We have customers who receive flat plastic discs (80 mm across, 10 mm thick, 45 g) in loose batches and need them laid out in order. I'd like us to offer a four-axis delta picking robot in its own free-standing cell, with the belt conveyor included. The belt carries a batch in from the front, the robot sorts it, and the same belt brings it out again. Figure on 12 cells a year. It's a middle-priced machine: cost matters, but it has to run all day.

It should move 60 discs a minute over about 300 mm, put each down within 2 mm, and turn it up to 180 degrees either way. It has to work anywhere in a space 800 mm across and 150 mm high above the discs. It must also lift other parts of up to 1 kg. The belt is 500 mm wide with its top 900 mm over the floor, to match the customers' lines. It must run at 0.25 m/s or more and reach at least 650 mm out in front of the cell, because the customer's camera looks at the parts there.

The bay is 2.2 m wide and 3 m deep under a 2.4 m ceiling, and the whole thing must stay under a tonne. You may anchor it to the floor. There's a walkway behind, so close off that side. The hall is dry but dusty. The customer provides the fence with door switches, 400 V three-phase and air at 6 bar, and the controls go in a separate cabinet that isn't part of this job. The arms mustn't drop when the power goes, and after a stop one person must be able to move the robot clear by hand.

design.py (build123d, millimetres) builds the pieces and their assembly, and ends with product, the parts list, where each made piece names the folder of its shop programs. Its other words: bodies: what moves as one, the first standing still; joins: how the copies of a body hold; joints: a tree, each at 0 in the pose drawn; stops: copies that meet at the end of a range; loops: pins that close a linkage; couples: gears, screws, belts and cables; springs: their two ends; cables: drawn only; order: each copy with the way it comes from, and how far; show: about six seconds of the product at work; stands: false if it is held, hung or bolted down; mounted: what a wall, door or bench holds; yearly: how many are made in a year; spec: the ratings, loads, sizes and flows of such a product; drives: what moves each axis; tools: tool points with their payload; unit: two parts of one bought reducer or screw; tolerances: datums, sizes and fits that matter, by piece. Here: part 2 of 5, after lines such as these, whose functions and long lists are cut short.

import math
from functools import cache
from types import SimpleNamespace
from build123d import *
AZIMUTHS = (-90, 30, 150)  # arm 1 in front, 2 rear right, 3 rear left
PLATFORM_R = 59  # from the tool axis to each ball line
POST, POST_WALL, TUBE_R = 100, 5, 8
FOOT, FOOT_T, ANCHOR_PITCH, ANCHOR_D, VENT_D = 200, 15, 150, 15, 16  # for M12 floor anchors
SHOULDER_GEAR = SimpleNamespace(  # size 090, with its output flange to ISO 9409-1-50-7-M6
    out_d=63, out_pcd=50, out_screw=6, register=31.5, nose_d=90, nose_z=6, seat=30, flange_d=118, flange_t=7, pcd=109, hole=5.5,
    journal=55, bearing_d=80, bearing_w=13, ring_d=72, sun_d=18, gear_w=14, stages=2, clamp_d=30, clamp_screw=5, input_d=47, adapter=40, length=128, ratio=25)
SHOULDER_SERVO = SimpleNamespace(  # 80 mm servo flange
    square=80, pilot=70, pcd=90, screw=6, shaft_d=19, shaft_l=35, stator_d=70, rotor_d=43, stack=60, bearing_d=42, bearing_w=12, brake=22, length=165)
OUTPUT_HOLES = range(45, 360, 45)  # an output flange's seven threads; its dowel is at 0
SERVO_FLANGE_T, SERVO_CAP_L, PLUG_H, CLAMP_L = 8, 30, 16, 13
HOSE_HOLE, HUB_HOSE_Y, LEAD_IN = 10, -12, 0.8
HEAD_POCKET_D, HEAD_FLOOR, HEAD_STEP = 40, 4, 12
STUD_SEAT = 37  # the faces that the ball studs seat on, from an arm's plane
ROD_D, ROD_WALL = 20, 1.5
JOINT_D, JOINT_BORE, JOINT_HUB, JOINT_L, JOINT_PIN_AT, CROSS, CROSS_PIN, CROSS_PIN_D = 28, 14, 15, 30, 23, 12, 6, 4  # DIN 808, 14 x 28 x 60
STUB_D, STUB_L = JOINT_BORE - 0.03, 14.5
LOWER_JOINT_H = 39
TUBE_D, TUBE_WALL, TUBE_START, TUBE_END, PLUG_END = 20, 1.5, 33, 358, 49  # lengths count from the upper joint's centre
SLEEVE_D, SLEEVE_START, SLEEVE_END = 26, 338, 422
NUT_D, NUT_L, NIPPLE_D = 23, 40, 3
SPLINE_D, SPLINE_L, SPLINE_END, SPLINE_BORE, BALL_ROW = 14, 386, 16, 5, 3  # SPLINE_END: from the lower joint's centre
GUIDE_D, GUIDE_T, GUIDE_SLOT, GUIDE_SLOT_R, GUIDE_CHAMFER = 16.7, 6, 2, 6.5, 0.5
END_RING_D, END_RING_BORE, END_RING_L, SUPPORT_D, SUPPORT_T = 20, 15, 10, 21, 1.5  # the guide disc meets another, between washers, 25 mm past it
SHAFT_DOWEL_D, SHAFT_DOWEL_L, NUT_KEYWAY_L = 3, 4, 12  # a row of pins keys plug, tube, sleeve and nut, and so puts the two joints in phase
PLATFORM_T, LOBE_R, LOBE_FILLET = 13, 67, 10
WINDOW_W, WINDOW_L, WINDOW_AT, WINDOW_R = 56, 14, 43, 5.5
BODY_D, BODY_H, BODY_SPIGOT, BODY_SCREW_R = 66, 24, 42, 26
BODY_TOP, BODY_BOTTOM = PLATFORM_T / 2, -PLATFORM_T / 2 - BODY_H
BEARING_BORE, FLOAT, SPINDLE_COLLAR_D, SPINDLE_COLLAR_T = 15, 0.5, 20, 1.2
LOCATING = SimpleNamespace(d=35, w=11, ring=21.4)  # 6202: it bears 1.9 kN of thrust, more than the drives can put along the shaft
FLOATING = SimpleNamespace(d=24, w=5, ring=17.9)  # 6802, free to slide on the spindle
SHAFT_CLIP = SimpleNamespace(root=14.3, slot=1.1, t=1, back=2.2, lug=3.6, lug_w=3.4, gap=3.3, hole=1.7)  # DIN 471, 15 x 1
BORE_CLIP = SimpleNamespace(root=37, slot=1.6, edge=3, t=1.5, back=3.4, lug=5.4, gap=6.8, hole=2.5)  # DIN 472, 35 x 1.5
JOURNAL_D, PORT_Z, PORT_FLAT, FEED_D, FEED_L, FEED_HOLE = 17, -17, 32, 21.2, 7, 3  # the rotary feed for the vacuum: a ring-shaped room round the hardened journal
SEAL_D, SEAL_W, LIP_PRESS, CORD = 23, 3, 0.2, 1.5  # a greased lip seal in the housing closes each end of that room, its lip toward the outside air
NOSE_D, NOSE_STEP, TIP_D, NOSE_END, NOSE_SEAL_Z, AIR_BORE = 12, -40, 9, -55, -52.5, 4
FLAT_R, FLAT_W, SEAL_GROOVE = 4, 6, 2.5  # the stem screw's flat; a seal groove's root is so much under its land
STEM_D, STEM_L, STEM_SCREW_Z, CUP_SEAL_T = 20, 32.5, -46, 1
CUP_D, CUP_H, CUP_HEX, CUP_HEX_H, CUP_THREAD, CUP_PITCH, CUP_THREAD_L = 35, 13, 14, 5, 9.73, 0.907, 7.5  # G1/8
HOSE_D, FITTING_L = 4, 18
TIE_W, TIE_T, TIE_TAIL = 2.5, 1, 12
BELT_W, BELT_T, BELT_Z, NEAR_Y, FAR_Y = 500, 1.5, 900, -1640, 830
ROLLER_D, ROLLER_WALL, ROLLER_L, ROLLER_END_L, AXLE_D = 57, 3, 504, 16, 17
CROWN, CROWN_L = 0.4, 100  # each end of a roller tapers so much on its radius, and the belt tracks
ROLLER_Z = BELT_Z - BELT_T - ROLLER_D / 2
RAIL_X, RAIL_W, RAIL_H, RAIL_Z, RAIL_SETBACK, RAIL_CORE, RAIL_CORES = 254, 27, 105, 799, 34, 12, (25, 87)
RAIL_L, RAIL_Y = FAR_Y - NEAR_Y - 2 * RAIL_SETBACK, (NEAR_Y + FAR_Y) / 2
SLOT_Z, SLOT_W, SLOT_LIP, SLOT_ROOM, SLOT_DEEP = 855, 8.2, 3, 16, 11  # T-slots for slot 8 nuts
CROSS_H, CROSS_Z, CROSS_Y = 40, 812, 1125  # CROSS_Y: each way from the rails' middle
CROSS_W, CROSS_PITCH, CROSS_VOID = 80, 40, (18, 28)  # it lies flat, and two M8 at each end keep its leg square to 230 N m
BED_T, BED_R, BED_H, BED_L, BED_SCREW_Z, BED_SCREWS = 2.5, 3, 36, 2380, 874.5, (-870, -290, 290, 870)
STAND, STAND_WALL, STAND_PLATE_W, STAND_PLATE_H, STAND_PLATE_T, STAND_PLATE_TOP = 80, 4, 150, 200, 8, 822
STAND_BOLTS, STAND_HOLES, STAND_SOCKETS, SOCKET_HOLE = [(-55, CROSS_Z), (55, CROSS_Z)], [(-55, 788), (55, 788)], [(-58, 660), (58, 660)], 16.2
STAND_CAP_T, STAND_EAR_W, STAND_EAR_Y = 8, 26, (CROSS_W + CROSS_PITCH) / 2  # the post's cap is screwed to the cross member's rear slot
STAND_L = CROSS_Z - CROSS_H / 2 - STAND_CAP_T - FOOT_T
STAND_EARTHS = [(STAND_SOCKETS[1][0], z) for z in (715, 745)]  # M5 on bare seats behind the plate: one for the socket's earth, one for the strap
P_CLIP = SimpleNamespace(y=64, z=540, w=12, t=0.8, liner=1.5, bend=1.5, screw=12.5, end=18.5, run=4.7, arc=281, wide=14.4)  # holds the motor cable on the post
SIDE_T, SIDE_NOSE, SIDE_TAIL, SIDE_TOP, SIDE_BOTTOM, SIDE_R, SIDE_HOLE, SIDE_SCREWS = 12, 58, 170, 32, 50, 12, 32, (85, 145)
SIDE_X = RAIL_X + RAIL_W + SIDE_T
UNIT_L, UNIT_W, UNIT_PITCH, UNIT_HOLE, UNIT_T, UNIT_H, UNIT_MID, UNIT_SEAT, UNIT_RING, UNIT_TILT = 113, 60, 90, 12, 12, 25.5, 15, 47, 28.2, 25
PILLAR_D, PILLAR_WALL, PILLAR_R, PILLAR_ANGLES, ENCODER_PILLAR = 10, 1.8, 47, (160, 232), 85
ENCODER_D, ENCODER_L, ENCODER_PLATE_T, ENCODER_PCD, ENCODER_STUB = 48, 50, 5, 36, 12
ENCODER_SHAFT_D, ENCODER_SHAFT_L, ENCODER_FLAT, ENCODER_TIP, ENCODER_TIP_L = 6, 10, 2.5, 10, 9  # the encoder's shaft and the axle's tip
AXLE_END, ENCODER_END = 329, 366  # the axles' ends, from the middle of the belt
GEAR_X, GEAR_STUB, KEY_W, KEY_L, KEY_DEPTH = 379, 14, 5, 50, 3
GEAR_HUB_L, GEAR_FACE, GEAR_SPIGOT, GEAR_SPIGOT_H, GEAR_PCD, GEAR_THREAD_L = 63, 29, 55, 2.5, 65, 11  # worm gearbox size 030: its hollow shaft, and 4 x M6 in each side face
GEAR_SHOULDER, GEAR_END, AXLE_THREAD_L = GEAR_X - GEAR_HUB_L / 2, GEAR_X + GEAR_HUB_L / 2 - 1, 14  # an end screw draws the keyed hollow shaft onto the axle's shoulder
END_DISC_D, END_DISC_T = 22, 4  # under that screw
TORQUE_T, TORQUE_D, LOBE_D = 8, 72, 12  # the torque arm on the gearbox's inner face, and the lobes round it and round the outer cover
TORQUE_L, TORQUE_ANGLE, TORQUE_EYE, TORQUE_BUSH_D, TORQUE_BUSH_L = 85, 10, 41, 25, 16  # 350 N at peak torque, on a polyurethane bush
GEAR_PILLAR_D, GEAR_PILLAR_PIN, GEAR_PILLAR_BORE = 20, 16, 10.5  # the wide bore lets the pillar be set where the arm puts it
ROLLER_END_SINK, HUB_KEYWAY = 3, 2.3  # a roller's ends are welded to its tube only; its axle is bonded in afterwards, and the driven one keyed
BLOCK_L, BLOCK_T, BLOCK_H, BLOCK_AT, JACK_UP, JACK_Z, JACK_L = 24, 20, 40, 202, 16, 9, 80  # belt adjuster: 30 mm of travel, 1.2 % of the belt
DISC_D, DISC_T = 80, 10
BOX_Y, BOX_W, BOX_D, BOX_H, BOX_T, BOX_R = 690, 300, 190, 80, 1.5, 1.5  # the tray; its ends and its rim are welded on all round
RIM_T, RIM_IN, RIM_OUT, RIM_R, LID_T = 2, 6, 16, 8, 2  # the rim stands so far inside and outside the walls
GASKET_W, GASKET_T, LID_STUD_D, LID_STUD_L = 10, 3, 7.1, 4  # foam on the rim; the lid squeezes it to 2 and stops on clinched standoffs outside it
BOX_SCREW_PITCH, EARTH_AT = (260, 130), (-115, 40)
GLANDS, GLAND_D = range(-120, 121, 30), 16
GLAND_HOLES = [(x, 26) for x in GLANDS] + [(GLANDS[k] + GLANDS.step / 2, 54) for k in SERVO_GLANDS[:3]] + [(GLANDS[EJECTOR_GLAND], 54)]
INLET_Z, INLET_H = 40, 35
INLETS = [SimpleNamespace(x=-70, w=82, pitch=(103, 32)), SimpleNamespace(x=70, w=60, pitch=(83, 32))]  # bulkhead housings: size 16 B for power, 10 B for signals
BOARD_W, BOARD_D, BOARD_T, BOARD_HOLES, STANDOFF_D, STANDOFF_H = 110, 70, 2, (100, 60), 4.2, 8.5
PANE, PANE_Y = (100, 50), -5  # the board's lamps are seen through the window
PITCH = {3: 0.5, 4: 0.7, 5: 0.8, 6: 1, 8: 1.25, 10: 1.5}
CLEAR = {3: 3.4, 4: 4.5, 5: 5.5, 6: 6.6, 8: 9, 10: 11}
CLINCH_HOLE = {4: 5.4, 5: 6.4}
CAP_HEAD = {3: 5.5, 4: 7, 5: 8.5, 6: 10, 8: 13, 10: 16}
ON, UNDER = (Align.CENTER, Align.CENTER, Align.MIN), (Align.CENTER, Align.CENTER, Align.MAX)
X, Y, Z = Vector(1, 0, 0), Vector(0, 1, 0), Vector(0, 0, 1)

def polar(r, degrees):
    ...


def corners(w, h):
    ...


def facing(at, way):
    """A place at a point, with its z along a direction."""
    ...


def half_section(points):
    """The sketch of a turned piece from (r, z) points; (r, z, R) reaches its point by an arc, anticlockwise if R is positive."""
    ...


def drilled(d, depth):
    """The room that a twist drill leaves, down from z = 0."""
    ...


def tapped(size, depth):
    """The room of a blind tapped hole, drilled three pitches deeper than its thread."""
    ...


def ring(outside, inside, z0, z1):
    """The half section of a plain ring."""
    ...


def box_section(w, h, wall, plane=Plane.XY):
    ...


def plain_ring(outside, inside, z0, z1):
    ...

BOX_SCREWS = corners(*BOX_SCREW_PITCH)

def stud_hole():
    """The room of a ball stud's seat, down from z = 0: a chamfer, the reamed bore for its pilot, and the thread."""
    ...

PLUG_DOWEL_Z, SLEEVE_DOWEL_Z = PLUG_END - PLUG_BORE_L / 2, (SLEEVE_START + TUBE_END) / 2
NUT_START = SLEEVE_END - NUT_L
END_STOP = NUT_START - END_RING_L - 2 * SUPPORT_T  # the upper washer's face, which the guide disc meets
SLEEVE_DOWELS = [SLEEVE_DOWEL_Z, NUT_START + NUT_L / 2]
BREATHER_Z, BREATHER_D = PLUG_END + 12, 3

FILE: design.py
def make_outer_tube():
    with BuildPart() as tube:
        revolve(ring(TUBE_D, TUBE_D - 2 * TUBE_WALL, TUBE_START, TUBE_END), Axis.Z)
        with Locations(facing((0, 0, BREATHER_Z), X)):
            Cylinder(BREATHER_D / 2, TUBE_D, align=ON, mode=Mode.SUBTRACT)  # lets the air in and out
        with Locations(*[facing((0, 0, z), X) for z in (PLUG_DOWEL_Z, SLEEVE_DOWEL_Z)]):
            Cylinder(SHAFT_DOWEL_D / 2, TUBE_D, align=ON, mode=Mode.SUBTRACT)
    return tube.part


NIPPLE_Z, SLEEVE_NECK, END_RING_ROOM = (TUBE_END + END_STOP) / 2, TUBE_D - 2 * TUBE_WALL + 0.2, SUPPORT_D + 0.2
SLEEVE_OUTSIDE = [(SLEEVE_D / 2 - 1, SLEEVE_START), (SLEEVE_D / 2, SLEEVE_START + 1), (SLEEVE_D / 2, SLEEVE_END - 0.3), (SLEEVE_D / 2 - 0.3, SLEEVE_END)]
SLEEVE_NUT_BORE = [(NUT_D / 2 + 0.42, SLEEVE_END), (NUT_D / 2 + 0.02, SLEEVE_END - 0.4), (NUT_D / 2 + 0.02, NUT_START),
                   (END_RING_ROOM / 2, NUT_START), (END_RING_ROOM / 2, END_STOP), (SLEEVE_NECK / 2, END_STOP)]
SLEEVE_TUBE_BORE = [(SLEEVE_NECK / 2, TUBE_END), (TUBE_D / 2 + 0.05, TUBE_END), (TUBE_D / 2 + 0.05, SLEEVE_START + 0.5), (TUBE_D / 2 + 0.55, SLEEVE_START)]


def make_sleeve():
    with BuildPart() as sleeve:
        revolve(half_section(SLEEVE_OUTSIDE + SLEEVE_NUT_BORE + SLEEVE_TUBE_BORE), Axis.Z)
        with Locations(facing((0, 0, NIPPLE_Z), X)):
            Cylinder(NIPPLE_D / 2, SLEEVE_D, align=ON, mode=Mode.SUBTRACT)
        with Locations(*[facing((0, 0, z), X) for z in SLEEVE_DOWELS]):
            Cylinder(SHAFT_DOWEL_D / 2, SLEEVE_D, align=ON, mode=Mode.SUBTRACT)
    return sleeve.part


def make_grease_nipple():
    with BuildPart() as nipple:
        revolve(half_section([(0.5, -3), (NIPPLE_D / 2 + 0.01, -3), (NIPPLE_D / 2 + 0.01, 0), (2.5, 0), (2.5, 1.5), (1.5, 1.5), (0.5, 0.5)]), Axis.Z)
    return nipple.part


def make_spline_nut():
    with BuildPart() as nut:
        revolve(ring(NUT_D, SPLINE_D + 0.08, 0, NUT_L), Axis.Z)
        with PolarLocations(SPLINE_D / 2 + 0.3, 2):
            Cylinder(BALL_ROW / 2 - 0.04, NUT_L, align=ON)
        with BuildSketch(Plane((SLEEVE_D / 2 - SHAFT_DOWEL_L, 0, NUT_L / 2), x_dir=Z, z_dir=X)):
            SlotOverall(NUT_KEYWAY_L, SHAFT_DOWEL_D + 0.02)
        extrude(amount=SHAFT_DOWEL_L, mode=Mode.SUBTRACT)
    return nut.part


def make_spline_shaft():
    """From its upper end along z."""
    with BuildPart() as shaft:
        revolve(ring(SPLINE_D - 0.02, SPLINE_BORE, 0, SPLINE_L), Axis.Z)  # bored all through at the size of the M5 in its end
        chamfer(shaft.edges().filter_by(GeomType.CIRCLE).group_by(SortBy.RADIUS)[-1], 0.4)
        with PolarLocations(SPLINE_D / 2 + 0.3, 2):
            Cylinder(BALL_ROW / 2, SPLINE_L, align=ON, mode=Mode.SUBTRACT)
        with Locations(facing((0, 0, SPLINE_L + SPLINE_END - JOINT_PIN_AT), Y)):
            Hole(CROSS_PIN_D / 2)
    return shaft.part


def make_guide_disc():
    with BuildPart() as disc:
        revolve(ring(GUIDE_D, CLEAR[5], 0, GUIDE_T), Axis.Z)
        chamfer(disc.faces().sort_by(Axis.Z)[0].outer_wire().edges(), GUIDE_CHAMFER)  # leads it back from the sleeve into the tube
        with BuildSketch():
            with PolarLocations(GUIDE_SLOT_R + GUIDE_SLOT, 3):
                SlotCenterToCenter(2 * GUIDE_SLOT, GUIDE_SLOT)  # the air passes here
        extrude(amount=GUIDE_T, mode=Mode.SUBTRACT)
    return disc.part


# ================================================================ platform and tool
def platform_outline():
    with BuildSketch() as outline:
        with PolarLocations(0, 3, AZIMUTHS[0]):
            Rectangle(LOBE_R, 2 * STUD_SEAT, align=(Align.MIN, Align.CENTER))
        fillet([v for v in outline.vertices() if math.hypot(v.X, v.Y) < LOBE_R], LOBE_FILLET)
        fillet([v for v in outline.vertices() if math.hypot(v.X, v.Y) > LOBE_R], 1)
    return outline.sketch


def platform_windows():
    with BuildSketch() as windows:
        with PolarLocations(WINDOW_AT, 3, AZIMUTHS[0]):
            RectangleRounded(WINDOW_L, WINDOW_W, WINDOW_R)
    return windows.sketch


PLATFORM_STUDS = [(Rot(0, 0, a) * Pos(PLATFORM_R, s * STUD_SEAT) * Rot(-90 * s, 0, 0)) for a in AZIMUTHS for s in (-1, 1)]  # z points out of each seat
BODY_SCREWS, BODY_THREAD_L = [polar(BODY_SCREW_R, a) for a in AZIMUTHS], 9


def make_platform():
    with BuildPart() as platform:
        extrude(platform_outline(), PLATFORM_T / 2, both=True)
        extrude(platform_windows(), PLATFORM_T, both=True, mode=Mode.SUBTRACT)
        Hole(BODY_SPIGOT / 2)
        chamfer(platform.edges(Select.LAST).filter_by(GeomType.CIRCLE).group_by(Axis.Z)[0], LEAD_IN)
        with Locations(*BODY_SCREWS):
            Hole(CLEAR[4] / 2)
        with Locations(*PLATFORM_STUDS):
            add(stud_hole(), mode=Mode.SUBTRACT)
    return platform.part


CLIP_Z = BODY_TOP - BORE_CLIP.edge - BORE_CLIP.slot
UPPER_SEAT, LOWER_SEAT = CLIP_Z - LOCATING.w, BODY_BOTTOM + FLOATING.w  # the shoulders that the bearings lie on
SHAFT_GROOVE, BORE_GROOVE = [(clip.root, CLIP_Z, CLIP_Z + clip.slot) for clip in (SHAFT_CLIP, BORE_CLIP)]  # root, from, to
SEAL_SEATS, PORT_THREAD_L, PORT_FLAT_D = (PORT_Z + FEED_L / 2, PORT_Z - FEED_L / 2), 6, 14
BODY_OUTSIDE = [
    (BODY_D / 2 - 0.5, BODY_BOTTOM), (BODY_D / 2, BODY_BOTTOM + 0.5), (BODY_D / 2, -PLATFORM_T / 2), (BODY_SPIGOT / 2 - 0.015, -PLATFORM_T / 2),
    (BODY_SPIGOT / 2 - 0.015, BODY_TOP - 0.5), (BODY_SPIGOT / 2 - 0.515, BODY_TOP)]


UPPER_R, LOWER_R, UPPER_SHOULDER_R = LOCATING.d / 2 - 0.005, FLOATING.d / 2 - 0.005, 15  # M7; each shoulder touches the outer ring only
UPPER_BORE = [  # from each end inward: the bearing's seat, then the seal's
    (UPPER_R + 0.5, BODY_TOP), (UPPER_R, BODY_TOP - 0.5), (UPPER_R, UPPER_SEAT), (UPPER_SHOULDER_R, UPPER_SEAT), (UPPER_SHOULDER_R, UPPER_SEAT - 0.6),
    (SEAL_D / 2 + 0.3, UPPER_SEAT - 0.6), (SEAL_D / 2, UPPER_SEAT - 1.3), (SEAL_D / 2, SEAL_SEATS[0]), (FEED_D / 2, SEAL_SEATS[0])]
LOWER_BORE = [
    (LOWER_R + 0.3, BODY_BOTTOM), (LOWER_R, BODY_BOTTOM + 0.3), (LOWER_R, LOWER_SEAT),
    (SEAL_D / 2 + 0.1, LOWER_SEAT), (SEAL_D / 2, LOWER_SEAT + 0.4), (SEAL_D / 2, SEAL_SEATS[1]), (FEED_D / 2, SEAL_SEATS[1])]


def make_spindle_housing():
    with BuildPart() as housing:
        revolve(half_section(BODY_OUTSIDE + UPPER_BORE + LOWER_BORE[::-1]), Axis.Z)
        revolve(ring(BORE_GROOVE[0], FEED_D, *BORE_GROOVE[1:]), Axis.Z, mode=Mode.SUBTRACT)
        with Locations(*[(x, y, -PLATFORM_T / 2) for x, y in BODY_SCREWS]):
            add(tapped(4, BODY_THREAD_L), mode=Mode.SUBTRACT)
        with Locations(facing((0, PORT_FLAT, PORT_Z), Y)):  # the vacuum port
            Cylinder(PORT_FLAT_D / 2, 2, align=ON, mode=Mode.SUBTRACT)
            Cylinder(5 / 2, PORT_THREAD_L, align=UNDER, mode=Mode.SUBTRACT)
            Cylinder((5 - PITCH[5]) / 2, PORT_FLAT, align=UNDER, mode=Mode.SUBTRACT)
    return housing.part


SPINDLE_SHOULDER, SPINDLE_PIN_Z = LOWER_JOINT_H - JOINT_L, LOWER_JOINT_H - JOINT_PIN_AT
SEAT_R, FLOAT_R = BEARING_BORE / 2 + 0.003, BEARING_BORE / 2 - 0.006  # k5 and g6
NOSE_R, TIP_R, STEM_TOP = NOSE_D / 2 - 0.015, TIP_D / 2 - 0.025, BODY_BOTTOM - FLOAT
JOURNAL_TOP, JOURNAL_END, SPINDLE_TOP = UPPER_SEAT - SPINDLE_COLLAR_T, SEAL_SEATS[1] - SEAL_W, SPINDLE_SHOULDER + STUB_L
SPINDLE_NOSE = [(0, NOSE_END), (TIP_R - 0.3, NOSE_END), (TIP_R, NOSE_END + 0.3), (TIP_R, NOSE_STEP - 1.5), (NOSE_R, NOSE_STEP), (NOSE_R, STEM_TOP), (FLOAT_R - 0.3, STEM_TOP)]
SPINDLE_JOURNAL = [(FLOAT_R, STEM_TOP + 0.3), (FLOAT_R, LOWER_SEAT + FLOAT), (JOURNAL_D / 2, JOURNAL_END), (JOURNAL_D / 2, JOURNAL_TOP)]  # its cone leads it through the lips
SPINDLE_COLLAR = [(SPINDLE_COLLAR_D / 2, JOURNAL_TOP), (SPINDLE_COLLAR_D / 2, UPPER_SEAT)]
SPINDLE_SEAT = [(SEAT_R, UPPER_SEAT), (SEAT_R, SPINDLE_SHOULDER - 0.2)]
SPINDLE_STUB = [(SEAT_R - 0.2, SPINDLE_SHOULDER), (STUB_D / 2, SPINDLE_SHOULDER), (STUB_D / 2, SPINDLE_TOP - 0.5), (STUB_D / 2 - 0.5, SPINDLE_TOP), (0, SPINDLE_TOP)]
NOSE_GROOVE, AIR_BORE_L, FEED_SINK = (TIP_D - SEAL_GROOVE, NOSE_SEAL_Z - 1, NOSE_SEAL_Z + 1), PORT_Z + 2 - NOSE_END, FEED_HOLE + 1


def make_spindle():
    with BuildPart() as spindle:
        revolve(half_section(SPINDLE_NOSE + SPINDLE_JOURNAL + SPINDLE_COLLAR + SPINDLE_SEAT + SPINDLE_STUB), Axis.Z)
        for root, z0, z1 in (SHAFT_GROOVE, NOSE_GROOVE):
            revolve(ring(JOURNAL_D, root, z0, z1), Axis.Z, mode=Mode.SUBTRACT)
        with Locations(facing((0, 0, NOSE_END), -Z)):
            add(drilled(AIR_BORE, AIR_BORE_L), mode=Mode.SUBTRACT)
        with Locations(facing((0, JOURNAL_D / 2, PORT_Z), Y)):
            CounterSinkHole(FEED_HOLE / 2, FEED_SINK / 2, JOURNAL_D / 2, 90)  # the upper lip passes its edge unharmed
        with Locations(facing((0, 0, SPINDLE_PIN_Z), Y)):
            Hole(CROSS_PIN_D / 2)
        with Locations(facing((FLAT_R, 0, STEM_SCREW_Z), X)):
            Cylinder(FLAT_W / 2, TIP_D, align=ON, mode=Mode.SUBTRACT)
    return spindle.part


STEM_BOTTOM = STEM_TOP - STEM_L
STEM_OUTSIDE = [(STEM_D / 2 - 0.5, STEM_BOTTOM), (STEM_D / 2, STEM_BOTTOM + 0.5), (STEM_D / 2, STEM_TOP - 1.2), (STEM_D / 2 - 1.2, STEM_TOP)]
STEM_BORE = [  # wider at the screw, so that the seal passes its thread unharmed
    (NOSE_D / 2 + 0.4, STEM_TOP), (NOSE_D / 2, STEM_TOP - 0.4), (NOSE_D / 2, NOSE_STEP - 0.5), (TIP_D / 2 + 0.5, NOSE_STEP - 2),
    (TIP_D / 2 + 0.5, STEM_SCREW_Z - 3), (TIP_D / 2, STEM_SCREW_Z - 4.5), (TIP_D / 2, NOSE_END - 0.5)]
CUP_Z = STEM_BOTTOM - CUP_SEAL_T


def make_tool_stem():
    with BuildPart() as stem:
        revolve(half_section([*STEM_OUTSIDE, *STEM_BORE, (CUP_THREAD / 2, NOSE_END - 0.5), (CUP_THREAD / 2, STEM_BOTTOM)]), Axis.Z)  # G1/8 for the cup
        with Locations(facing((0, 0, STEM_SCREW_Z), X)):
            Cylinder(5 / 2, STEM_D, align=ON, mode=Mode.SUBTRACT)
    return stem.part


# ================================================================ conveyor
def t_slot(centre, inward):
    """The corners of a slot 8, in order, for a face whose inward normal is given."""
    (cx, cy), (nx, ny), w, room = centre, inward, SLOT_W / 2, SLOT_ROOM / 2
    half = [(w, 0), (w, SLOT_LIP), (room, SLOT_LIP), (room, 7.2), (room - 3.8, SLOT_DEEP)]
    return [(cx + a * ny + d * nx, cy - a * nx + d * ny) for a, d in [(-a, d) for a, d in half] + half[::-1]]


def rail_outline():
    """Across the rail from its inner face, and up from its underside; anticlockwise."""
    w, h = RAIL_W, RAIL_H
    end = [(8, 0), (8, 2.5), (3, 2.5), (3, 5), (7, 7.5), (w - 7, 7.5), (w - 3, 5), (w - 3, 2.5), (w - 8, 2.5), (w - 8, 0)]
    lower, upper = ([(w, v - 6), (w - 3.5, v - 6), (w - 3.5, v + 6), (w, v + 6)] for v in RAIL_CORES)
    return [(0, 1), (1, 0), *end, (w - 1, 0), (w, 1), *lower, *t_slot((w, SLOT_Z - RAIL_Z), (-1, 0)), *upper, (w, h - 1), (w - 1, h),
            *[(w - u, h - 1.2 * v) for u, v in end], (1, h), (0, h - 1)]


RAIL_VOIDS = [[(3, 35), (24, 35), (24, 43), (13, 48), (13, 53), (3, 53)], [(3, 56), (13, 56), (13, 70), (3, 70)]]
RAIL_CORE_U = 12
CROSS_SCREWS = [(s * CROSS_Y + y, CROSS_Z - RAIL_Z) for s in (-1, 1) for y in (-CROSS_PITCH / 2, CROSS_PITCH / 2)]
BED_HOLES = [(y, BED_SCREW_Z - RAIL_Z) for y in BED_SCREWS]
RAIL_HOLES = [(y, z, d) for holes, d in ((CROSS_SCREWS, CLEAR[8]), (BED_HOLES, 6)) for y, z in holes]


def make_rail():
    with BuildPart() as rail:
        with BuildSketch(Plane.XZ):
            Polygon(*rail_outline(), align=None)
            for void in RAIL_VOIDS:
                Polygon(*void, align=None, mode=Mode.SUBTRACT)
            with Locations(*[(RAIL_CORE_U, v) for v in RAIL_CORES]):
                Circle(RAIL_CORE / 2, mode=Mode.SUBTRACT)
        extrude(amount=RAIL_L / 2, both=True)
        for y, z, d in RAIL_HOLES:
            with Locations(facing((0, y, z), X)):
                Cylinder(d / 2, RAIL_W, align=ON, mode=Mode.SUBTRACT)
    return rail.part


def cross_outline():
    """Anticlockwise, with two slots in each wide face and one in each narrow one."""
    wide, narrow, points = (CROSS_W / 2, CROSS_H / 2, (-CROSS_PITCH / 2, CROSS_PITCH / 2)), (CROSS_H / 2, CROSS_W / 2, (0,)), []
    for (nx, ny), (half, out, slots) in zip(((0, 1), (-1, 0), (0, -1), (1, 0)), 2 * [wide, narrow]):
        along = lambda a: (-nx * out + a * ny, -ny * out - a * nx)
        points += [along(1.5 - half), *[p for a in slots for p in t_slot(along(a), (nx, ny))], along(half - 1.5)]
    return points


CROSS_THREAD_L, CROSS_WALL = 25, (CROSS_H - CROSS_VOID[1]) / 2
CROSS_ENDS = [facing((s * RAIL_X, y, 0), X * s) for s in (-1, 1) for y in (-CROSS_PITCH / 2, CROSS_PITCH / 2)]
CROSS_EARTH = facing((STAND_EARTHS[1][0], 0, -CROSS_H / 2), -Z)


def make_cross_member():
    with BuildPart() as member:
        with BuildSketch(Plane.YZ):
            Polygon(*cross_outline(), align=None)
            Rectangle(*CROSS_VOID, mode=Mode.SUBTRACT)
        extrude(amount=RAIL_X, both=True)
        with Locations(*CROSS_ENDS):
            add(tapped(8, CROSS_THREAD_L), mode=Mode.SUBTRACT)
        with Locations(CROSS_EARTH):
            Cylinder(5 / 2, CROSS_WALL, align=UNDER, mode=Mode.SUBTRACT)  # for the earth strap
    return member.part


def channel(width, height, t, r):
    """The section of a folded U with its web on y = 0 and its legs toward +y."""
    with BuildSketch() as section:
        Rectangle(width, height, align=(Align.CENTER, Align.MIN))
        fillet(section.vertices().group_by(Axis.Y)[0], r + t)
        with Locations((0, t + height)):
            RectangleRounded(width - 2 * t, 2 * height, r, mode=Mode.SUBTRACT)
    return section.sketch


BED_SCREW_H = BELT_Z - BELT_T - BED_SCREW_Z


def make_slider_bed():
    """Upside down, as it is folded: the sliding face is z = 0."""
    with BuildPart() as bed:
        extrude(Plane.XZ * channel(2 * RAIL_X, BED_H, BED_T, BED_R), BED_L / 2, both=True)
        with Locations(*[facing((0, y, BED_SCREW_H), X) for y in BED_SCREWS]):
            Hole(CLINCH_HOLE[5] / 2)
    return bed.part


STAND_CLIP_HOLE = (STAND / 2, P_CLIP.y - P_CLIP.screw - STAND / 2, P_CLIP.z - FOOT_T)
STAND_EARS = [(x, STAND_EAR_Y) for x, _ in STAND_BOLTS]


def make_stand_post():
    with BuildPart() as post:
        extrude(box_section(STAND, STAND, STAND_WALL), STAND_L)
        with Locations(facing(STAND_CLIP_HOLE, X)):
            Cylinder(5 / 2, STAND_WALL, align=UNDER, mode=Mode.SUBTRACT)
    return post.part


def make_stand_cap():
    """From the stand plate's back along y."""
    with BuildPart() as cap:
        with BuildSketch():
            with Locations((0, STAND / 2)):
                RectangleRounded(STAND, STAND, TUBE_R)
            with Locations((0, STAND_EAR_Y)):
                SlotCenterToCenter(math.dist(*STAND_EARS), STAND_EAR_W)
            with Locations(*STAND_EARS):
                Circle(CLEAR[8] / 2, mode=Mode.SUBTRACT)
        extrude(amount=STAND_CAP_T)
    return cap.part


def make_stand_plate():
    with BuildPart() as plate:
        with BuildSketch():
            with Locations((0, STAND_PLATE_TOP - STAND_PLATE_H / 2)):
                RectangleRounded(STAND_PLATE_W, STAND_PLATE_H, 2)
            for holes, d in ((STAND_BOLTS, CLEAR[8]), (STAND_HOLES, 8), (STAND_SOCKETS, SOCKET_HOLE), (STAND_EARTHS, 5)):
                with Locations(*holes):
                    Circle(d / 2, mode=Mode.SUBTRACT)
        extrude(amount=STAND_PLATE_T)
    return plate.part


UNIT_BOLTS = [polar(UNIT_PITCH / 2, UNIT_TILT + a) for a in (0, 180)]
PILLARS, TORQUE_AT = [polar(PILLAR_R, a) for a in PILLAR_ANGLES], polar(TORQUE_L, TORQUE_ANGLE)
SIDE_SLOT_HOLES = [(x, SLOT_Z - ROLLER_Z) for x in SIDE_SCREWS]


def make_side_plate():
    """About the roller's axis; x runs along the rail."""
    with BuildPart() as plate:
        with BuildSketch():
            with Locations(((SIDE_TAIL - SIDE_NOSE) / 2, (SIDE_TOP - SIDE_BOTTOM) / 2)):
                RectangleRounded(SIDE_TAIL + SIDE_NOSE, SIDE_TOP + SIDE_BOTTOM, SIDE_R)
            for holes, d in (([(0, 0)], SIDE_HOLE), (UNIT_BOLTS, 10), (PILLARS, 6), ([TORQUE_AT], 8), (SIDE_SLOT_HOLES, CLEAR[8])):
                with Locations(*holes):
                    Circle(d / 2, mode=Mode.SUBTRACT)
        extrude(amount=SIDE_T)
    return plate.part


ENCODER_SCREWS = [polar(ENCODER_PCD / 2, a) for a in (0, 120, 240)]


def make_encoder_plate():
    with BuildPart() as plate:
        with BuildSketch() as outline:
            Polygon(*[polar(PILLAR_R + 13, a) for a in PILLAR_ANGLES], polar(PILLAR_R, -30), polar(PILLAR_R - 6, 65), align=None)
            fillet(outline.vertices(), 7)
            for holes, d in (([(0, 0)], 22), (PILLARS, CLEAR[6]), (ENCODER_SCREWS, CLEAR[4])):
                with Locations(*holes):
                    Circle(d / 2, mode=Mode.SUBTRACT)
        extrude(amount=ENCODER_PLATE_T)
    return plate.part


def make_encoder_pillar():
    return plain_ring(PILLAR_D, PILLAR_D - 2 * PILLAR_WALL, 0, ENCODER_PILLAR)


GEAR_FACE_HOLES = [polar(GEAR_PCD / 2, a) for a in range(0, 360, 90)]
GEAR_PILLAR = GEAR_X - GEAR_FACE - (TORQUE_T + TORQUE_BUSH_L) / 2 - SIDE_X  # from the side plate to the bush
GEAR_PILLAR_END = GEAR_PILLAR + TORQUE_BUSH_L
GEAR_PILLAR_PROFILE = [(GEAR_PILLAR_D / 2, 0), (GEAR_PILLAR_D / 2, GEAR_PILLAR), (GEAR_PILLAR_PIN / 2, GEAR_PILLAR),
                       (GEAR_PILLAR_PIN / 2, GEAR_PILLAR_END - 0.5), (GEAR_PILLAR_PIN / 2 - 0.5, GEAR_PILLAR_END)]


def make_gearbox_pillar():
    with BuildPart() as pillar:
        revolve(half_section([(GEAR_PILLAR_BORE / 2, 0), *GEAR_PILLAR_PROFILE, (GEAR_PILLAR_BORE / 2, GEAR_PILLAR_END)]), Axis.Z)
    return pillar.part


def make_torque_arm():
    """About the axle; the arm reaches back along the rail."""
    with BuildPart() as arm:
        with BuildSketch():
            Circle(TORQUE_D / 2)
            with PolarLocations(GEAR_PCD / 2 + 1, 8):
                Circle(LOBE_D / 2)
            with Locations(polar(TORQUE_L / 2, TORQUE_ANGLE)):
                SlotCenterToCenter(TORQUE_L, TORQUE_EYE, rotation=TORQUE_ANGLE)
            for holes, d in (([(0, 0)], GEAR_SPIGOT + 0.4), (GEAR_FACE_HOLES, CLEAR[6]), ([TORQUE_AT], TORQUE_BUSH_D - 0.4)):
                with Locations(*holes):
                    Circle(d / 2, mode=Mode.SUBTRACT)
        extrude(amount=TORQUE_T)
    return arm.part


CROWN_PROFILE = [(ROLLER_D / 2 - CROWN, -ROLLER_L / 2), (ROLLER_D / 2, CROWN_L - ROLLER_L / 2), (ROLLER_D / 2, ROLLER_L / 2 - CROWN_L), (ROLLER_D / 2 - CROWN, ROLLER_L / 2)]


def make_roller_tube():
    with BuildPart() as tube:
        revolve(half_section([*CROWN_PROFILE, (ROLLER_D / 2 - ROLLER_WALL, ROLLER_L / 2), (ROLLER_D / 2 - ROLLER_WALL, -ROLLER_L / 2)]), Axis.Z)
    return tube.part


ROLLER_END_R = ROLLER_D / 2 - ROLLER_WALL - 0.1
ROLLER_END_OUTSIDE = [(ROLLER_END_R - 1, 0), (ROLLER_END_R, 1), (ROLLER_END_R, ROLLER_END_L)]
ROLLER_END_BORE = [(AXLE_D / 2 + 0.53, ROLLER_END_L), (AXLE_D / 2 + 0.03, ROLLER_END_L - 0.5), (AXLE_D / 2 + 0.03, 0.5), (AXLE_D / 2 + 0.53, 0)]
ROLLER_END_AT = ROLLER_L / 2 - ROLLER_END_SINK - ROLLER_END_L


def make_roller_end():
    with BuildPart() as end:
        revolve(half_section(ROLLER_END_OUTSIDE + ROLLER_END_BORE), Axis.Z)
    return end.part


def make_keyed_roller_end():
    with BuildPart() as end:
        add(make_roller_end())
        Box(AXLE_D / 2 + HUB_KEYWAY, KEY_W, ROLLER_END_L, align=(Align.MIN, Align.CENTER, Align.MIN), mode=Mode.SUBTRACT)  # DIN 6885
    return end.part


AXLE_R, GEAR_STUB_R, ENCODER_STUB_R, ENCODER_TIP_R = AXLE_D / 2, GEAR_STUB / 2 - 0.01, ENCODER_STUB / 2, ENCODER_TIP / 2 - 0.01
DRIVE_AXLE_PROFILE = [
    (0, -ENCODER_END), (ENCODER_TIP_R - 0.5, -ENCODER_END), (ENCODER_TIP_R, 0.5 - ENCODER_END), (ENCODER_TIP_R, ENCODER_TIP_L - ENCODER_END),
    (ENCODER_STUB_R, ENCODER_TIP_L - ENCODER_END), (ENCODER_STUB_R, -AXLE_END),
    (AXLE_R - 0.5, -AXLE_END), (AXLE_R, 0.5 - AXLE_END), (AXLE_R, GEAR_SHOULDER),
    (GEAR_STUB_R + 0.5, GEAR_SHOULDER), (GEAR_STUB_R, GEAR_SHOULDER + 0.5, -0.5), (GEAR_STUB_R, GEAR_END - 0.5), (GEAR_STUB_R - 0.5, GEAR_END), (0, GEAR_END)]
IDLER_AXLE_PROFILE = [(0, -AXLE_END), (AXLE_R - 0.5, -AXLE_END), (AXLE_R, 0.5 - AXLE_END), (AXLE_R, AXLE_END - 0.5), (AXLE_R - 0.5, AXLE_END), (0, AXLE_END)]
KEYWAYS = [(Plane((0, d / 2 - KEY_DEPTH, z), x_dir=Z, z_dir=Y), length)  # the floor and the length of each: the gearbox's, the roller's
           for d, z, length in ((GEAR_STUB, GEAR_X, KEY_L), (AXLE_D, ROLLER_END_AT + ROLLER_END_L / 2, ROLLER_END_L))]


def keyway_outline(floor, length):
    with BuildSketch(floor) as outline:
        SlotOverall(length, KEY_W)
    return outline.sketch


def make_drive_axle():
    with BuildPart() as axle:
        revolve(half_section(DRIVE_AXLE_PROFILE), Axis.Z)
        for floor, length in KEYWAYS:
            extrude(keyway_outline(floor, length), KEY_DEPTH, mode=Mode.SUBTRACT)  # DIN 6885
        with Locations((0, 0, GEAR_END)):
            add(tapped(5, AXLE_THREAD_L), mode=Mode.SUBTRACT)
    return axle.part


def make_axle_end_disc():
    with BuildPart() as disc:
        with BuildSketch():
            Circle(END_DISC_D / 2)
            Circle(CLEAR[5] / 2, mode=Mode.SUBTRACT)
        extrude(amount=END_DISC_T)
    return disc.part


def make_idler_axle():
    with BuildPart() as axle:
        revolve(half_section(IDLER_AXLE_PROFILE), Axis.Z)
    return axle.part


BLOCK_SCREW_Y = -JACK_UP / 2

def make_adjuster_block():
    """Its foot is z = 0; the jack screw runs along x, in line with the side plate."""
    with BuildPart() as block:
        Box(BLOCK_L, BLOCK_H, BLOCK_T, align=ON)
        with Locations((0, BLOCK_SCREW_Y)):
            Hole(CLEAR[8] / 2)
        with Locations(facing((0, BLOCK_SCREW_Y + JACK_UP, JACK_Z), X)):
            Hole(6 / 2)
    return block.part


def make_disc():
    with BuildPart() as disc:
        Cylinder(DISC_D / 2, DISC_T, align=ON)
        fillet(disc.edges().group_by(Axis.Z)[-1], 2)
    return disc.part


# ================================================================ connector box
def make_box_tray():
    """The floor, the front wall with the glands and the rear wall with the two inlets."""
    with BuildPart() as tray:
        extrude(Plane.YZ * channel(BOX_D, BOX_H, BOX_T, BOX_R), BOX_W / 2, both=True)
        for holes, d in (([*BOX_SCREWS, EARTH_AT], CLEAR[5]), (corners(*BOARD_HOLES), STANDOFF_D)):
            with Locations(*holes):
                Hole(d / 2)
        with BuildSketch(Plane.XZ.offset(BOX_D / 2)):
            with Locations(*GLAND_HOLES):
                Circle(GLAND_D / 2 + 0.2)
        extrude(amount=-BOX_T, mode=Mode.SUBTRACT)
        with BuildSketch(Plane.XZ.offset(-BOX_D / 2)):
            for inlet in INLETS:
                with Locations((inlet.x, INLET_Z)):
                    RectangleRounded(inlet.w, INLET_H, 2)
                    with Locations(*corners(*inlet.pitch)):
                        Circle(CLINCH_HOLE[4] / 2)
        extrude(amount=BOX_T, mode=Mode.SUBTRACT)
    return tray.part


def make_box_end():
    """It butts on the tray's end, and has the outline of its section."""
    with BuildPart() as end:
        with BuildSketch() as outline:
            Rectangle(BOX_D, BOX_H, align=(Align.CENTER, Align.MIN))
            fillet(outline.vertices().group_by(Axis.Y)[0], BOX_R + BOX_T)
        extrude(amount=BOX_T)
    return end.part


RIM_OPENING = (BOX_W - 2 * RIM_IN, BOX_D - 2 * BOX_T - 2 * RIM_IN)
LID_W, LID_D, LID_Z = BOX_W + 2 * (BOX_T + RIM_OUT), BOX_D + 2 * RIM_OUT, BOX_H + LID_STUD_L
LID_SCREWS = [*[(k * (LID_W - RIM_OUT) / 3, s * (LID_D - RIM_OUT) / 2) for k in (-1.5, -0.5, 0.5, 1.5) for s in (-1, 1)], *[(s * (LID_W - RIM_OUT) / 2, 0) for s in (-1, 1)]]


def lid_plate(opening, opening_y, hole, thickness):
    with BuildPart() as plate:
        with BuildSketch():
            RectangleRounded(LID_W, LID_D, RIM_R)
            with Locations((0, opening_y)):
                RectangleRounded(*opening, 5, mode=Mode.SUBTRACT)
            with Locations(*LID_SCREWS):
                Circle(hole / 2, mode=Mode.SUBTRACT)
        extrude(amount=thickness)
    return plate.part


def make_box_rim():
    return lid_plate(RIM_OPENING, 0, LID_STUD_D, RIM_T)


def make_box_lid():
    return lid_plate(PANE, PANE_Y, CLEAR[4], LID_T)


def make_lid_gasket():
    """At its free thickness."""
    with BuildPart() as gasket:
        with BuildSketch():
            RectangleRounded(*[size + 2 * GASKET_W for size in RIM_OPENING], 5 + GASKET_W)
            RectangleRounded(*RIM_OPENING, 5, mode=Mode.SUBTRACT)
        extrude(amount=GASKET_T)
    return gasket.part


def make_brake_board():
    with BuildPart() as board:
        with BuildSketch():
            Rectangle(BOARD_W, BOARD_D)
            with Locations(*corners(*BOARD_HOLES)):
                Circle(3.2 / 2, mode=Mode.SUBTRACT)
        extrude(amount=BOARD_T)
    return board.part


# ================================================================ bought drives
def gear_levels(g):
    """Along a reducer from its output face: the seal, the first bearing, the output carrier, its planets, and the input pinion's end."""
    seal = g.nose_z + 1
    bearing = seal + 6
    carrier = bearing + 2 * g.bearing_w + 3
    return seal, bearing, carrier, carrier + 4, carrier + 4 + g.stages * g.gear_w + (g.stages - 1) * 6 + 2


def servo_holes(m):
    return [polar(m.pcd / 2, a) for a in range(45, 360, 90)]


def planets(g, z):
    """Three planet wheels on a carrier whose face is at z."""
    with Locations((0, 0, z)), PolarLocations((g.ring_d + g.sun_d) / 4, 3):
        Cylinder((g.ring_d - g.sun_d) / 4 - 0.1, g.gear_w, align=ON)


def clamp_screw_at(g, m):
    """The screw across the slit of the input's clamp hub; its head lies toward -y."""
    return facing(((m.shaft_d + g.clamp_screw) / 2 + 2.5, -4, g.length - 5 - CLAMP_L / 2), -Y)


def gear_housing(g, m):
    _, _, carrier, _, pinion = gear_levels(g)
    with BuildPart() as housing:
        with Locations((0, 0, g.nose_z)):
            Cylinder(g.nose_d / 2 - 0.01, g.length - g.adapter - g.nose_z, align=ON)
        chamfer(housing.edges().group_by(Axis.Z)[0], 0.8)
        with Locations((0, 0, g.seat)):
            Cylinder(g.flange_d / 2, g.flange_t, align=ON)
            with PolarLocations(g.pcd / 2, 8):
                Hole(g.hole / 2)
        with BuildSketch(Plane.XY.offset(g.length)):
            RectangleRounded(m.square, m.square, 5)
            Circle(m.pcd / 2 + 5, mode=Mode.INTERSECT)  # the flange's screws pass its corners
        extrude(amount=-g.adapter)
        revolve(half_section([
            (0, 0), (g.bearing_d / 2, 0), (g.bearing_d / 2, carrier), (g.ring_d / 2, carrier), (g.ring_d / 2, pinion), (g.input_d / 2, pinion),
            (g.input_d / 2, g.length - 4), (m.pilot / 2 + 0.01, g.length - 4), (m.pilot / 2 + 0.01, g.length), (0, g.length)]), Axis.Z, mode=Mode.SUBTRACT)
        with Locations(*[(x, y, g.length) for x, y in servo_holes(m)]):
            Cylinder(m.screw / 2, 15, align=UNDER, mode=Mode.SUBTRACT)
        with Locations(clamp_screw_at(g, m)):
            Cylinder(5, m.square, align=ON, mode=Mode.SUBTRACT)  # the key reaches the clamp screw here
    return housing.part


def gear_output(g):
    _, bearing, carrier, wheels, _ = gear_levels(g)
    with BuildPart() as output:
        revolve(half_section([
            (0, 6), (g.register / 2, 6), (g.register / 2, 0), (g.out_d / 2, 0), (g.out_d / 2, bearing), (g.journal / 2, bearing),
            (g.journal / 2, carrier + 0.5), (g.ring_d / 2 - 2, carrier + 0.5), (g.ring_d / 2 - 2, wheels), (0, wheels)]), Axis.Z)
        planets(g, wheels)
        with Locations(*[polar(g.out_pcd / 2, a) for a in OUTPUT_HOLES]):
            Cylinder(g.out_screw / 2, bearing - 0.5, align=ON, mode=Mode.SUBTRACT)
        with Locations((g.out_pcd / 2, 0)):
            Cylinder(g.out_screw / 2 + 0.01, bearing - 0.5, align=ON, mode=Mode.SUBTRACT)
    return output.part


def gear_input(g, m):
    *_, pinion = gear_levels(g)
    with BuildPart() as shaft:
        revolve(half_section([
            (0, pinion - g.gear_w - 1.8), (g.sun_d / 2, pinion - g.gear_w - 1.8), (g.sun_d / 2, pinion - 1.7),
            (g.clamp_d / 2, pinion - 1.7), (g.clamp_d / 2, g.length - 5),
            (m.shaft_d / 2, g.length - 5), (m.shaft_d / 2, g.length - m.shaft_l - 1), (0, g.length - m.shaft_l - 1)]), Axis.Z)
        revolve(ring(g.input_d - 2, m.shaft_d, g.length - 5 - CLAMP_L, g.length - 5), Axis.Z)
        with Locations((0, 0, g.length - 5)):
            Box(g.input_d, 1.5, CLAMP_L + 6, align=(Align.MIN, Align.CENTER, Align.MAX), mode=Mode.SUBTRACT)
        with Locations(clamp_screw_at(g, m)):
            Cylinder(CAP_HEAD[g.clamp_screw] / 2 + 0.25, g.input_d, align=ON, mode=Mode.SUBTRACT)
            Cylinder(CLEAR[g.clamp_screw] / 2, 4, align=UNDER, mode=Mode.SUBTRACT)
            Cylinder(g.clamp_screw / 2, g.input_d, align=UNDER, mode=Mode.SUBTRACT)
    return shaft.part


def make_reducer_carrier():
    """The first stage's carrier, with the second stage's sun."""
    g, wheels = SHOULDER_GEAR, gear_levels(SHOULDER_GEAR)[3]
    with BuildPart() as carrier:
        with Locations((0, 0, wheels + 0.05)):
            Cylinder(g.sun_d / 2, g.gear_w + 1, align=ON)
        with Locations((0, 0, wheels + g.gear_w + 1)):
            Cylinder(g.ring_d / 2 - 0.05, 5, align=ON)
        planets(g, wheels + g.gear_w + 6)
    return carrier.part


def ball_bearing(outside, inside, width):
    """Both rings and the shields between them, as it sits inside a bought unit."""
    with BuildPart() as bearing:
        revolve(ring(outside, inside + 0.06, 0, width), Axis.Z)
        third = (outside - inside) / 3
        for z in (0, width - 0.6):
            revolve(ring(outside - third, inside + third, z, z + 0.6), Axis.Z, mode=Mode.SUBTRACT)
    return bearing.part


def lip_seal(g):
    z, r, big = gear_levels(g)[0], g.out_d / 2 - 0.2, g.bearing_d / 2
    with BuildPart() as seal:
        revolve(half_section([(r, z), (big, z), (big, z + 5), (big - 1.2, z + 5), (big - 1.2, z + 1.5), (r + 1.2, z + 1.5), (r + 1.2, z + 4), (r, z + 4)]), Axis.Z)
    return seal.part


def servo_levels(m):
    """Along a servo motor from its flange: the stator's two ends, the rear bearing, and the case's end."""
    stator = m.bearing_w + 8
    return stator, stator + m.stack + 12, stator + m.stack + 14, m.length - SERVO_CAP_L


def servo_case(m):
    front, back, rear, end = servo_levels(m)
    with BuildPart() as case:
        with BuildSketch():
            RectangleRounded(m.square, m.square, 5)
            Circle(m.pcd / 2 + 6, mode=Mode.INTERSECT)
            with Locations(*servo_holes(m)):
                Circle(CLEAR[m.screw] / 2, mode=Mode.SUBTRACT)
        extrude(amount=SERVO_FLANGE_T)
        with BuildSketch(Plane.XY.offset(SERVO_FLANGE_T)):
            Rectangle(m.square, m.square)
            Rectangle(m.pcd - CAP_HEAD[m.screw] - 2, m.pcd - CAP_HEAD[m.screw] - 2, rotation=45, mode=Mode.INTERSECT)
        extrude(amount=end - SERVO_FLANGE_T)
        Cylinder(m.pilot / 2, 3, align=UNDER)
        revolve(half_section([
            (0, -3), (m.shaft_d / 2 + 2, -3), (m.shaft_d / 2 + 2, 3), (m.bearing_d / 2, 3), (m.bearing_d / 2, front - 4),
            (m.stator_d / 2, front - 4), (m.stator_d / 2, back + 1),
            (m.bearing_d / 2, back + 1), (m.bearing_d / 2, rear + m.bearing_w), (m.stator_d / 2, rear + m.bearing_w), (m.stator_d / 2, end), (0, end)]),
                Axis.Z, mode=Mode.SUBTRACT)
    return case.part


def servo_stator(m):
    front, back, _, _ = servo_levels(m)
    with BuildPart() as stator:
        revolve(ring(m.stator_d, m.rotor_d + 1, front + 6, back - 6), Axis.Z)
        revolve(ring(m.stator_d - 6, m.rotor_d + 4, front, back), Axis.Z)  # the windings' heads
    return stator.part


def servo_rotor(m):
    front, back, _, _ = servo_levels(m)
    with BuildPart() as rotor:
        revolve(half_section([
            (0, -m.shaft_l), (m.shaft_d / 2 - 0.5, -m.shaft_l), (m.shaft_d / 2, 0.5 - m.shaft_l), (m.shaft_d / 2, 0),
            (m.shaft_d / 2 + 0.5, 0), (m.shaft_d / 2 + 0.5, front + 6),
            (m.rotor_d / 2, front + 6), (m.rotor_d / 2, back - 6), (m.shaft_d / 2 + 0.5, back - 6), (m.shaft_d / 2 + 0.5, m.length - SERVO_CAP_L - 1),
            (4, m.length - SERVO_CAP_L - 1), (4, m.length - 12), (0, m.length - 12)]), Axis.Z)
    return rotor.part


def make_servo_brake():
    m, (_, _, rear, _) = SHOULDER_SERVO, servo_levels(SHOULDER_SERVO)
    z = rear + m.bearing_w
    with BuildPart() as brake:
        revolve(ring(m.stator_d, m.shaft_d + 1.1, z, z + m.brake), Axis.Z)
        revolve(ring(m.stator_d - 8, m.shaft_d + 18, z + 3, z + 12), Axis.Z, mode=Mode.SUBTRACT)  # the coil's room
    return brake.part


def servo_encoder(m):
    with BuildPart() as encoder:
        revolve(ring(35, 8.06, m.length - SERVO_CAP_L + 3, m.length - 9), Axis.Z)
        revolve(ring(m.stator_d + 3, 20, m.length - SERVO_CAP_L, m.length - SERVO_CAP_L + 3), Axis.Z)
    return encoder.part


def servo_plugs(m):
    """Where the power, the encoder and the brake cable leave a motor, along +z."""
    return [Vector(x, -m.square / 2 - PLUG_H * level, m.length) for x, level in ((-9, 0.5), (9, 0.5), (0, 1.5))[:3 if m.brake else 2]]


def servo_cap(m):
    with BuildPart() as cap:
        with BuildSketch(Plane.XY.offset(m.length)):
            Rectangle(m.square, m.square)
            Rectangle(m.pcd - CAP_HEAD[m.screw] - 2, m.pcd - CAP_HEAD[m.screw] - 2, rotation=45, mode=Mode.INTERSECT)
        extrude(amount=-SERVO_CAP_L)
        chamfer(cap.edges().group_by(Axis.Z)[-1], 2)
        with Locations((0, 0, m.length - 3)):
            Cylinder(m.stator_d / 2 + 1.5, SERVO_CAP_L, align=UNDER, mode=Mode.SUBTRACT)
        with Locations(*[p + Y for p in servo_plugs(m)]):
            Box(PLUG_H, PLUG_H + 2, SERVO_CAP_L - 4, align=UNDER)  # keyed plugs
    return cap.part


# ================================================================ other bought units
def outer_ring(b):
    """A bearing's outer ring with its balls and seals."""
    with BuildPart() as outer:
        revolve(ring(b.d, b.ring + 0.1, 0, b.w), Axis.Z)
        for z in (0, b.w - 0.3):
            revolve(ring(b.d - b.ring + BEARING_BORE, b.ring, z, z + 0.3), Axis.Z, mode=Mode.SUBTRACT)
    return outer.part


def make_shaft_circlip():
    c = SHAFT_CLIP
    inner, across = c.root / 2, (c.gap + c.lug_w) / 2
    down = math.sqrt((inner + c.lug - c.hole) ** 2 - across**2)
    with BuildPart() as clip:
        with BuildSketch():
            with Locations((0, 0.2 * c.back)):
                Circle(inner + 0.8 * c.back)  # off centre: it thins toward its lugs
            Rectangle(c.gap + 2 * c.lug_w, inner + c.lug, align=(Align.CENTER, Align.MAX))
            Circle(inner + c.lug, mode=Mode.INTERSECT)
            Circle(inner, mode=Mode.SUBTRACT)
            Rectangle(c.gap, c.root, align=(Align.CENTER, Align.MAX), mode=Mode.SUBTRACT)
            with Locations((-across, -down), (across, -down)):
                Circle(c.hole / 2, mode=Mode.SUBTRACT)
        extrude(amount=c.t)
    return clip.part


def make_bore_circlip():
    c = BORE_CLIP
    outer = c.root / 2
    reach = outer - c.lug + c.hole
    turn = math.degrees(math.asin((c.gap / 2 + c.hole) / reach))
    with BuildPart() as clip:
        with BuildSketch():
            Circle(outer + c.back)
            with Locations((0, -0.2 * c.back)):
                Circle(outer - 0.8 * c.back, mode=Mode.SUBTRACT)  # off centre: it thins toward its lugs
            with Locations(*[Rot(0, 0, s * turn) * Pos(-s * c.gap / 4, -outer) for s in (-1, 1)]):
                Rectangle(2 * c.hole + c.gap / 2, 2 * c.lug)
            Circle(outer, mode=Mode.INTERSECT)
            Rectangle(c.gap, c.root, align=(Align.CENTER, Align.MAX), mode=Mode.SUBTRACT)
            with Locations(*[polar(reach, s * turn - 90) for s in (-1, 1)]):
                Circle(c.hole / 2, mode=Mode.SUBTRACT)
        extrude(amount=c.t)
    return clip.part


def make_rotary_seal():
    """Its back is z = 0; its lip is drawn free, inside the journal's size."""
    r, big, w = JOURNAL_D / 2, SEAL_D / 2 + 0.03, SEAL_W
    with BuildPart() as seal:
        revolve(half_section([(r + 0.7, 0), (big - 0.2, 0), (big, 0.3), (big, w), (big - 0.9, w), (big - 0.9, 0.9), (r + 1.2, 0.9),
                              (r + 0.7, w - 0.2), (r + 0.3, w - 0.2), (r - LIP_PRESS, w - 0.8)]), Axis.Z)
    return seal.part


def o_ring(bore):
    with BuildPart() as seal:
        Torus((bore + CORD) / 2, CORD / 2)
    return seal.part


def make_cup_nipple():
    with BuildPart() as nipple:
        with BuildSketch():
            RegularPolygon(CUP_HEX / 2, 6, major_radius=False)
        extrude(amount=-CUP_HEX_H)
        Cylinder(CUP_THREAD / 2, CUP_THREAD_L, align=ON)
        chamfer(nipple.faces().sort_by(Axis.Z)[-1].edges(), 0.5)
        revolve(half_section([(0, 0), (0, -11), (4, -11), (4, -10.4), (4.75, -8), (4, -8), (4, 0)]), Axis.Z)  # the barbed spigot
        Hole(3.5 / 2)
    return nipple.part


def make_cup():
    top, lip = -CUP_HEX_H, -CUP_HEX_H - CUP_H
    with BuildPart() as cup:
        revolve(half_section([
            (4, top), (4, -8), (4.75, -8), (4, -10.4), (4, lip + 3.3), (11.5, lip + 3.3), (CUP_D / 2 - 1, lip), (CUP_D / 2, lip), (CUP_D / 2, lip + 1.2),
            (14.5, lip + 6.5), (6.5, lip + 8.5), (6.5, top)]), Axis.Z)
    return cup.part


def make_hose_fitting():
    with BuildPart() as fitting:
        with BuildSketch():
            RegularPolygon(5, 6, major_radius=False)
        extrude(amount=6)
        revolve(half_section([(0, -4), (2.1, -4), (2.5, -3.6), (2.5, 0), (4.8, 0), (4.8, FITTING_L - 2), (3, FITTING_L - 2),
                              (3, FITTING_L - 1), (4, FITTING_L - 1), (4, FITTING_L), (0, FITTING_L)]), Axis.Z)
        Hole(2.5 / 2)
        with Locations((0, 0, FITTING_L)):
            Cylinder(HOSE_D / 2 + 0.1, 14, align=UNDER, mode=Mode.SUBTRACT)
    return fitting.part


def make_hose_bush():
    with BuildPart() as bush:
        revolve(half_section([(2.3, -HEAD_FLOOR), (4.6, -HEAD_FLOOR), (HOSE_HOLE / 2 + 0.2, 1 - HEAD_FLOOR), (HOSE_HOLE / 2 + 0.2, 0), (6.5, 0), (6.5, 1.5),
                              (3.3, 1.5), (2.3, 0.5, 1)]), Axis.Z)
    return bush.part


HOSE_OFF = (ROD_D + HOSE_D) / 2 + 0.3  # the hose's middle, from the rod's axis


def cable_tie(hose=False):
    """Drawn tight round a rod, with its head and cut tail toward -x; the hose lies toward +y."""
    with BuildPart() as tie:
        with BuildSketch():
            Circle(ROD_D / 2 + TIE_T)
            with Locations((0, HOSE_OFF * hose)):
                Circle(HOSE_D / 2 + 0.3 + TIE_T)
                Circle(HOSE_D / 2 + 0.3, mode=Mode.SUBTRACT)
            Circle(ROD_D / 2 - 0.02, mode=Mode.SUBTRACT)
        extrude(amount=TIE_W / 2, both=True)
        with Locations((-ROD_D / 2 - 0.2, 0)):
            Box(3.6, 5, 4.7, align=(Align.MAX, Align.CENTER, Align.CENTER))
            Box(TIE_TAIL, TIE_T, TIE_W, align=(Align.MAX, Align.CENTER, Align.CENTER))
    return tie.part


def make_belt():
    with BuildPart() as belt:
        with BuildSketch(Plane.YZ):
            SlotCenterToCenter(FAR_Y - NEAR_Y, ROLLER_D + 2 * BELT_T)
            SlotCenterToCenter(FAR_Y - NEAR_Y, ROLLER_D, mode=Mode.SUBTRACT)
        extrude(amount=BELT_W / 2, both=True)
    return belt.part


def make_bearing_unit_housing():
    """The cast oval housing with the insert's outer ring."""
    with BuildPart() as housing:
        with BuildSketch():
            reach, small = UNIT_PITCH / 2, (UNIT_L - UNIT_PITCH) / 2
            lean = math.degrees(math.acos((UNIT_W / 2 - small) / reach))
            (bx, by), (sx, sy) = polar(UNIT_W / 2, lean), polar(small, lean)
            Polygon((reach + sx, sy), (bx, by), (-bx, by), (-reach - sx, sy), (-reach - sx, -sy), (-bx, -by), (bx, -by), (reach + sx, -sy), align=None)
            Circle(UNIT_W / 2)
            with GridLocations(UNIT_PITCH, 0, 2, 1):
                Circle(small)
                Circle(UNIT_HOLE / 2, mode=Mode.SUBTRACT)
        extrude(amount=UNIT_T)
        with Locations((0, 0, UNIT_T)):
            Cone(UNIT_W / 2 - 1, UNIT_W / 2 - 2.4, UNIT_H - UNIT_T, align=ON)
        with Locations(*[facing((0, 0, UNIT_MID + 4), Y)]):  # the grease nipple
            Cylinder(4.5, UNIT_W / 2 + 4, align=ON)
            Cylinder(3, UNIT_W / 2 + 10, align=ON)
        Hole(UNIT_RING / 2 + 0.05)
        with Locations((0, 0, UNIT_MID - 8.5)):
            Cylinder(UNIT_SEAT / 2, UNIT_H, align=UNDER, mode=Mode.SUBTRACT)
        with Locations((0, 0, UNIT_MID + 8.5)):
            Cylinder(UNIT_SEAT / 2 - 2, UNIT_H, align=ON, mode=Mode.SUBTRACT)
    return housing.part
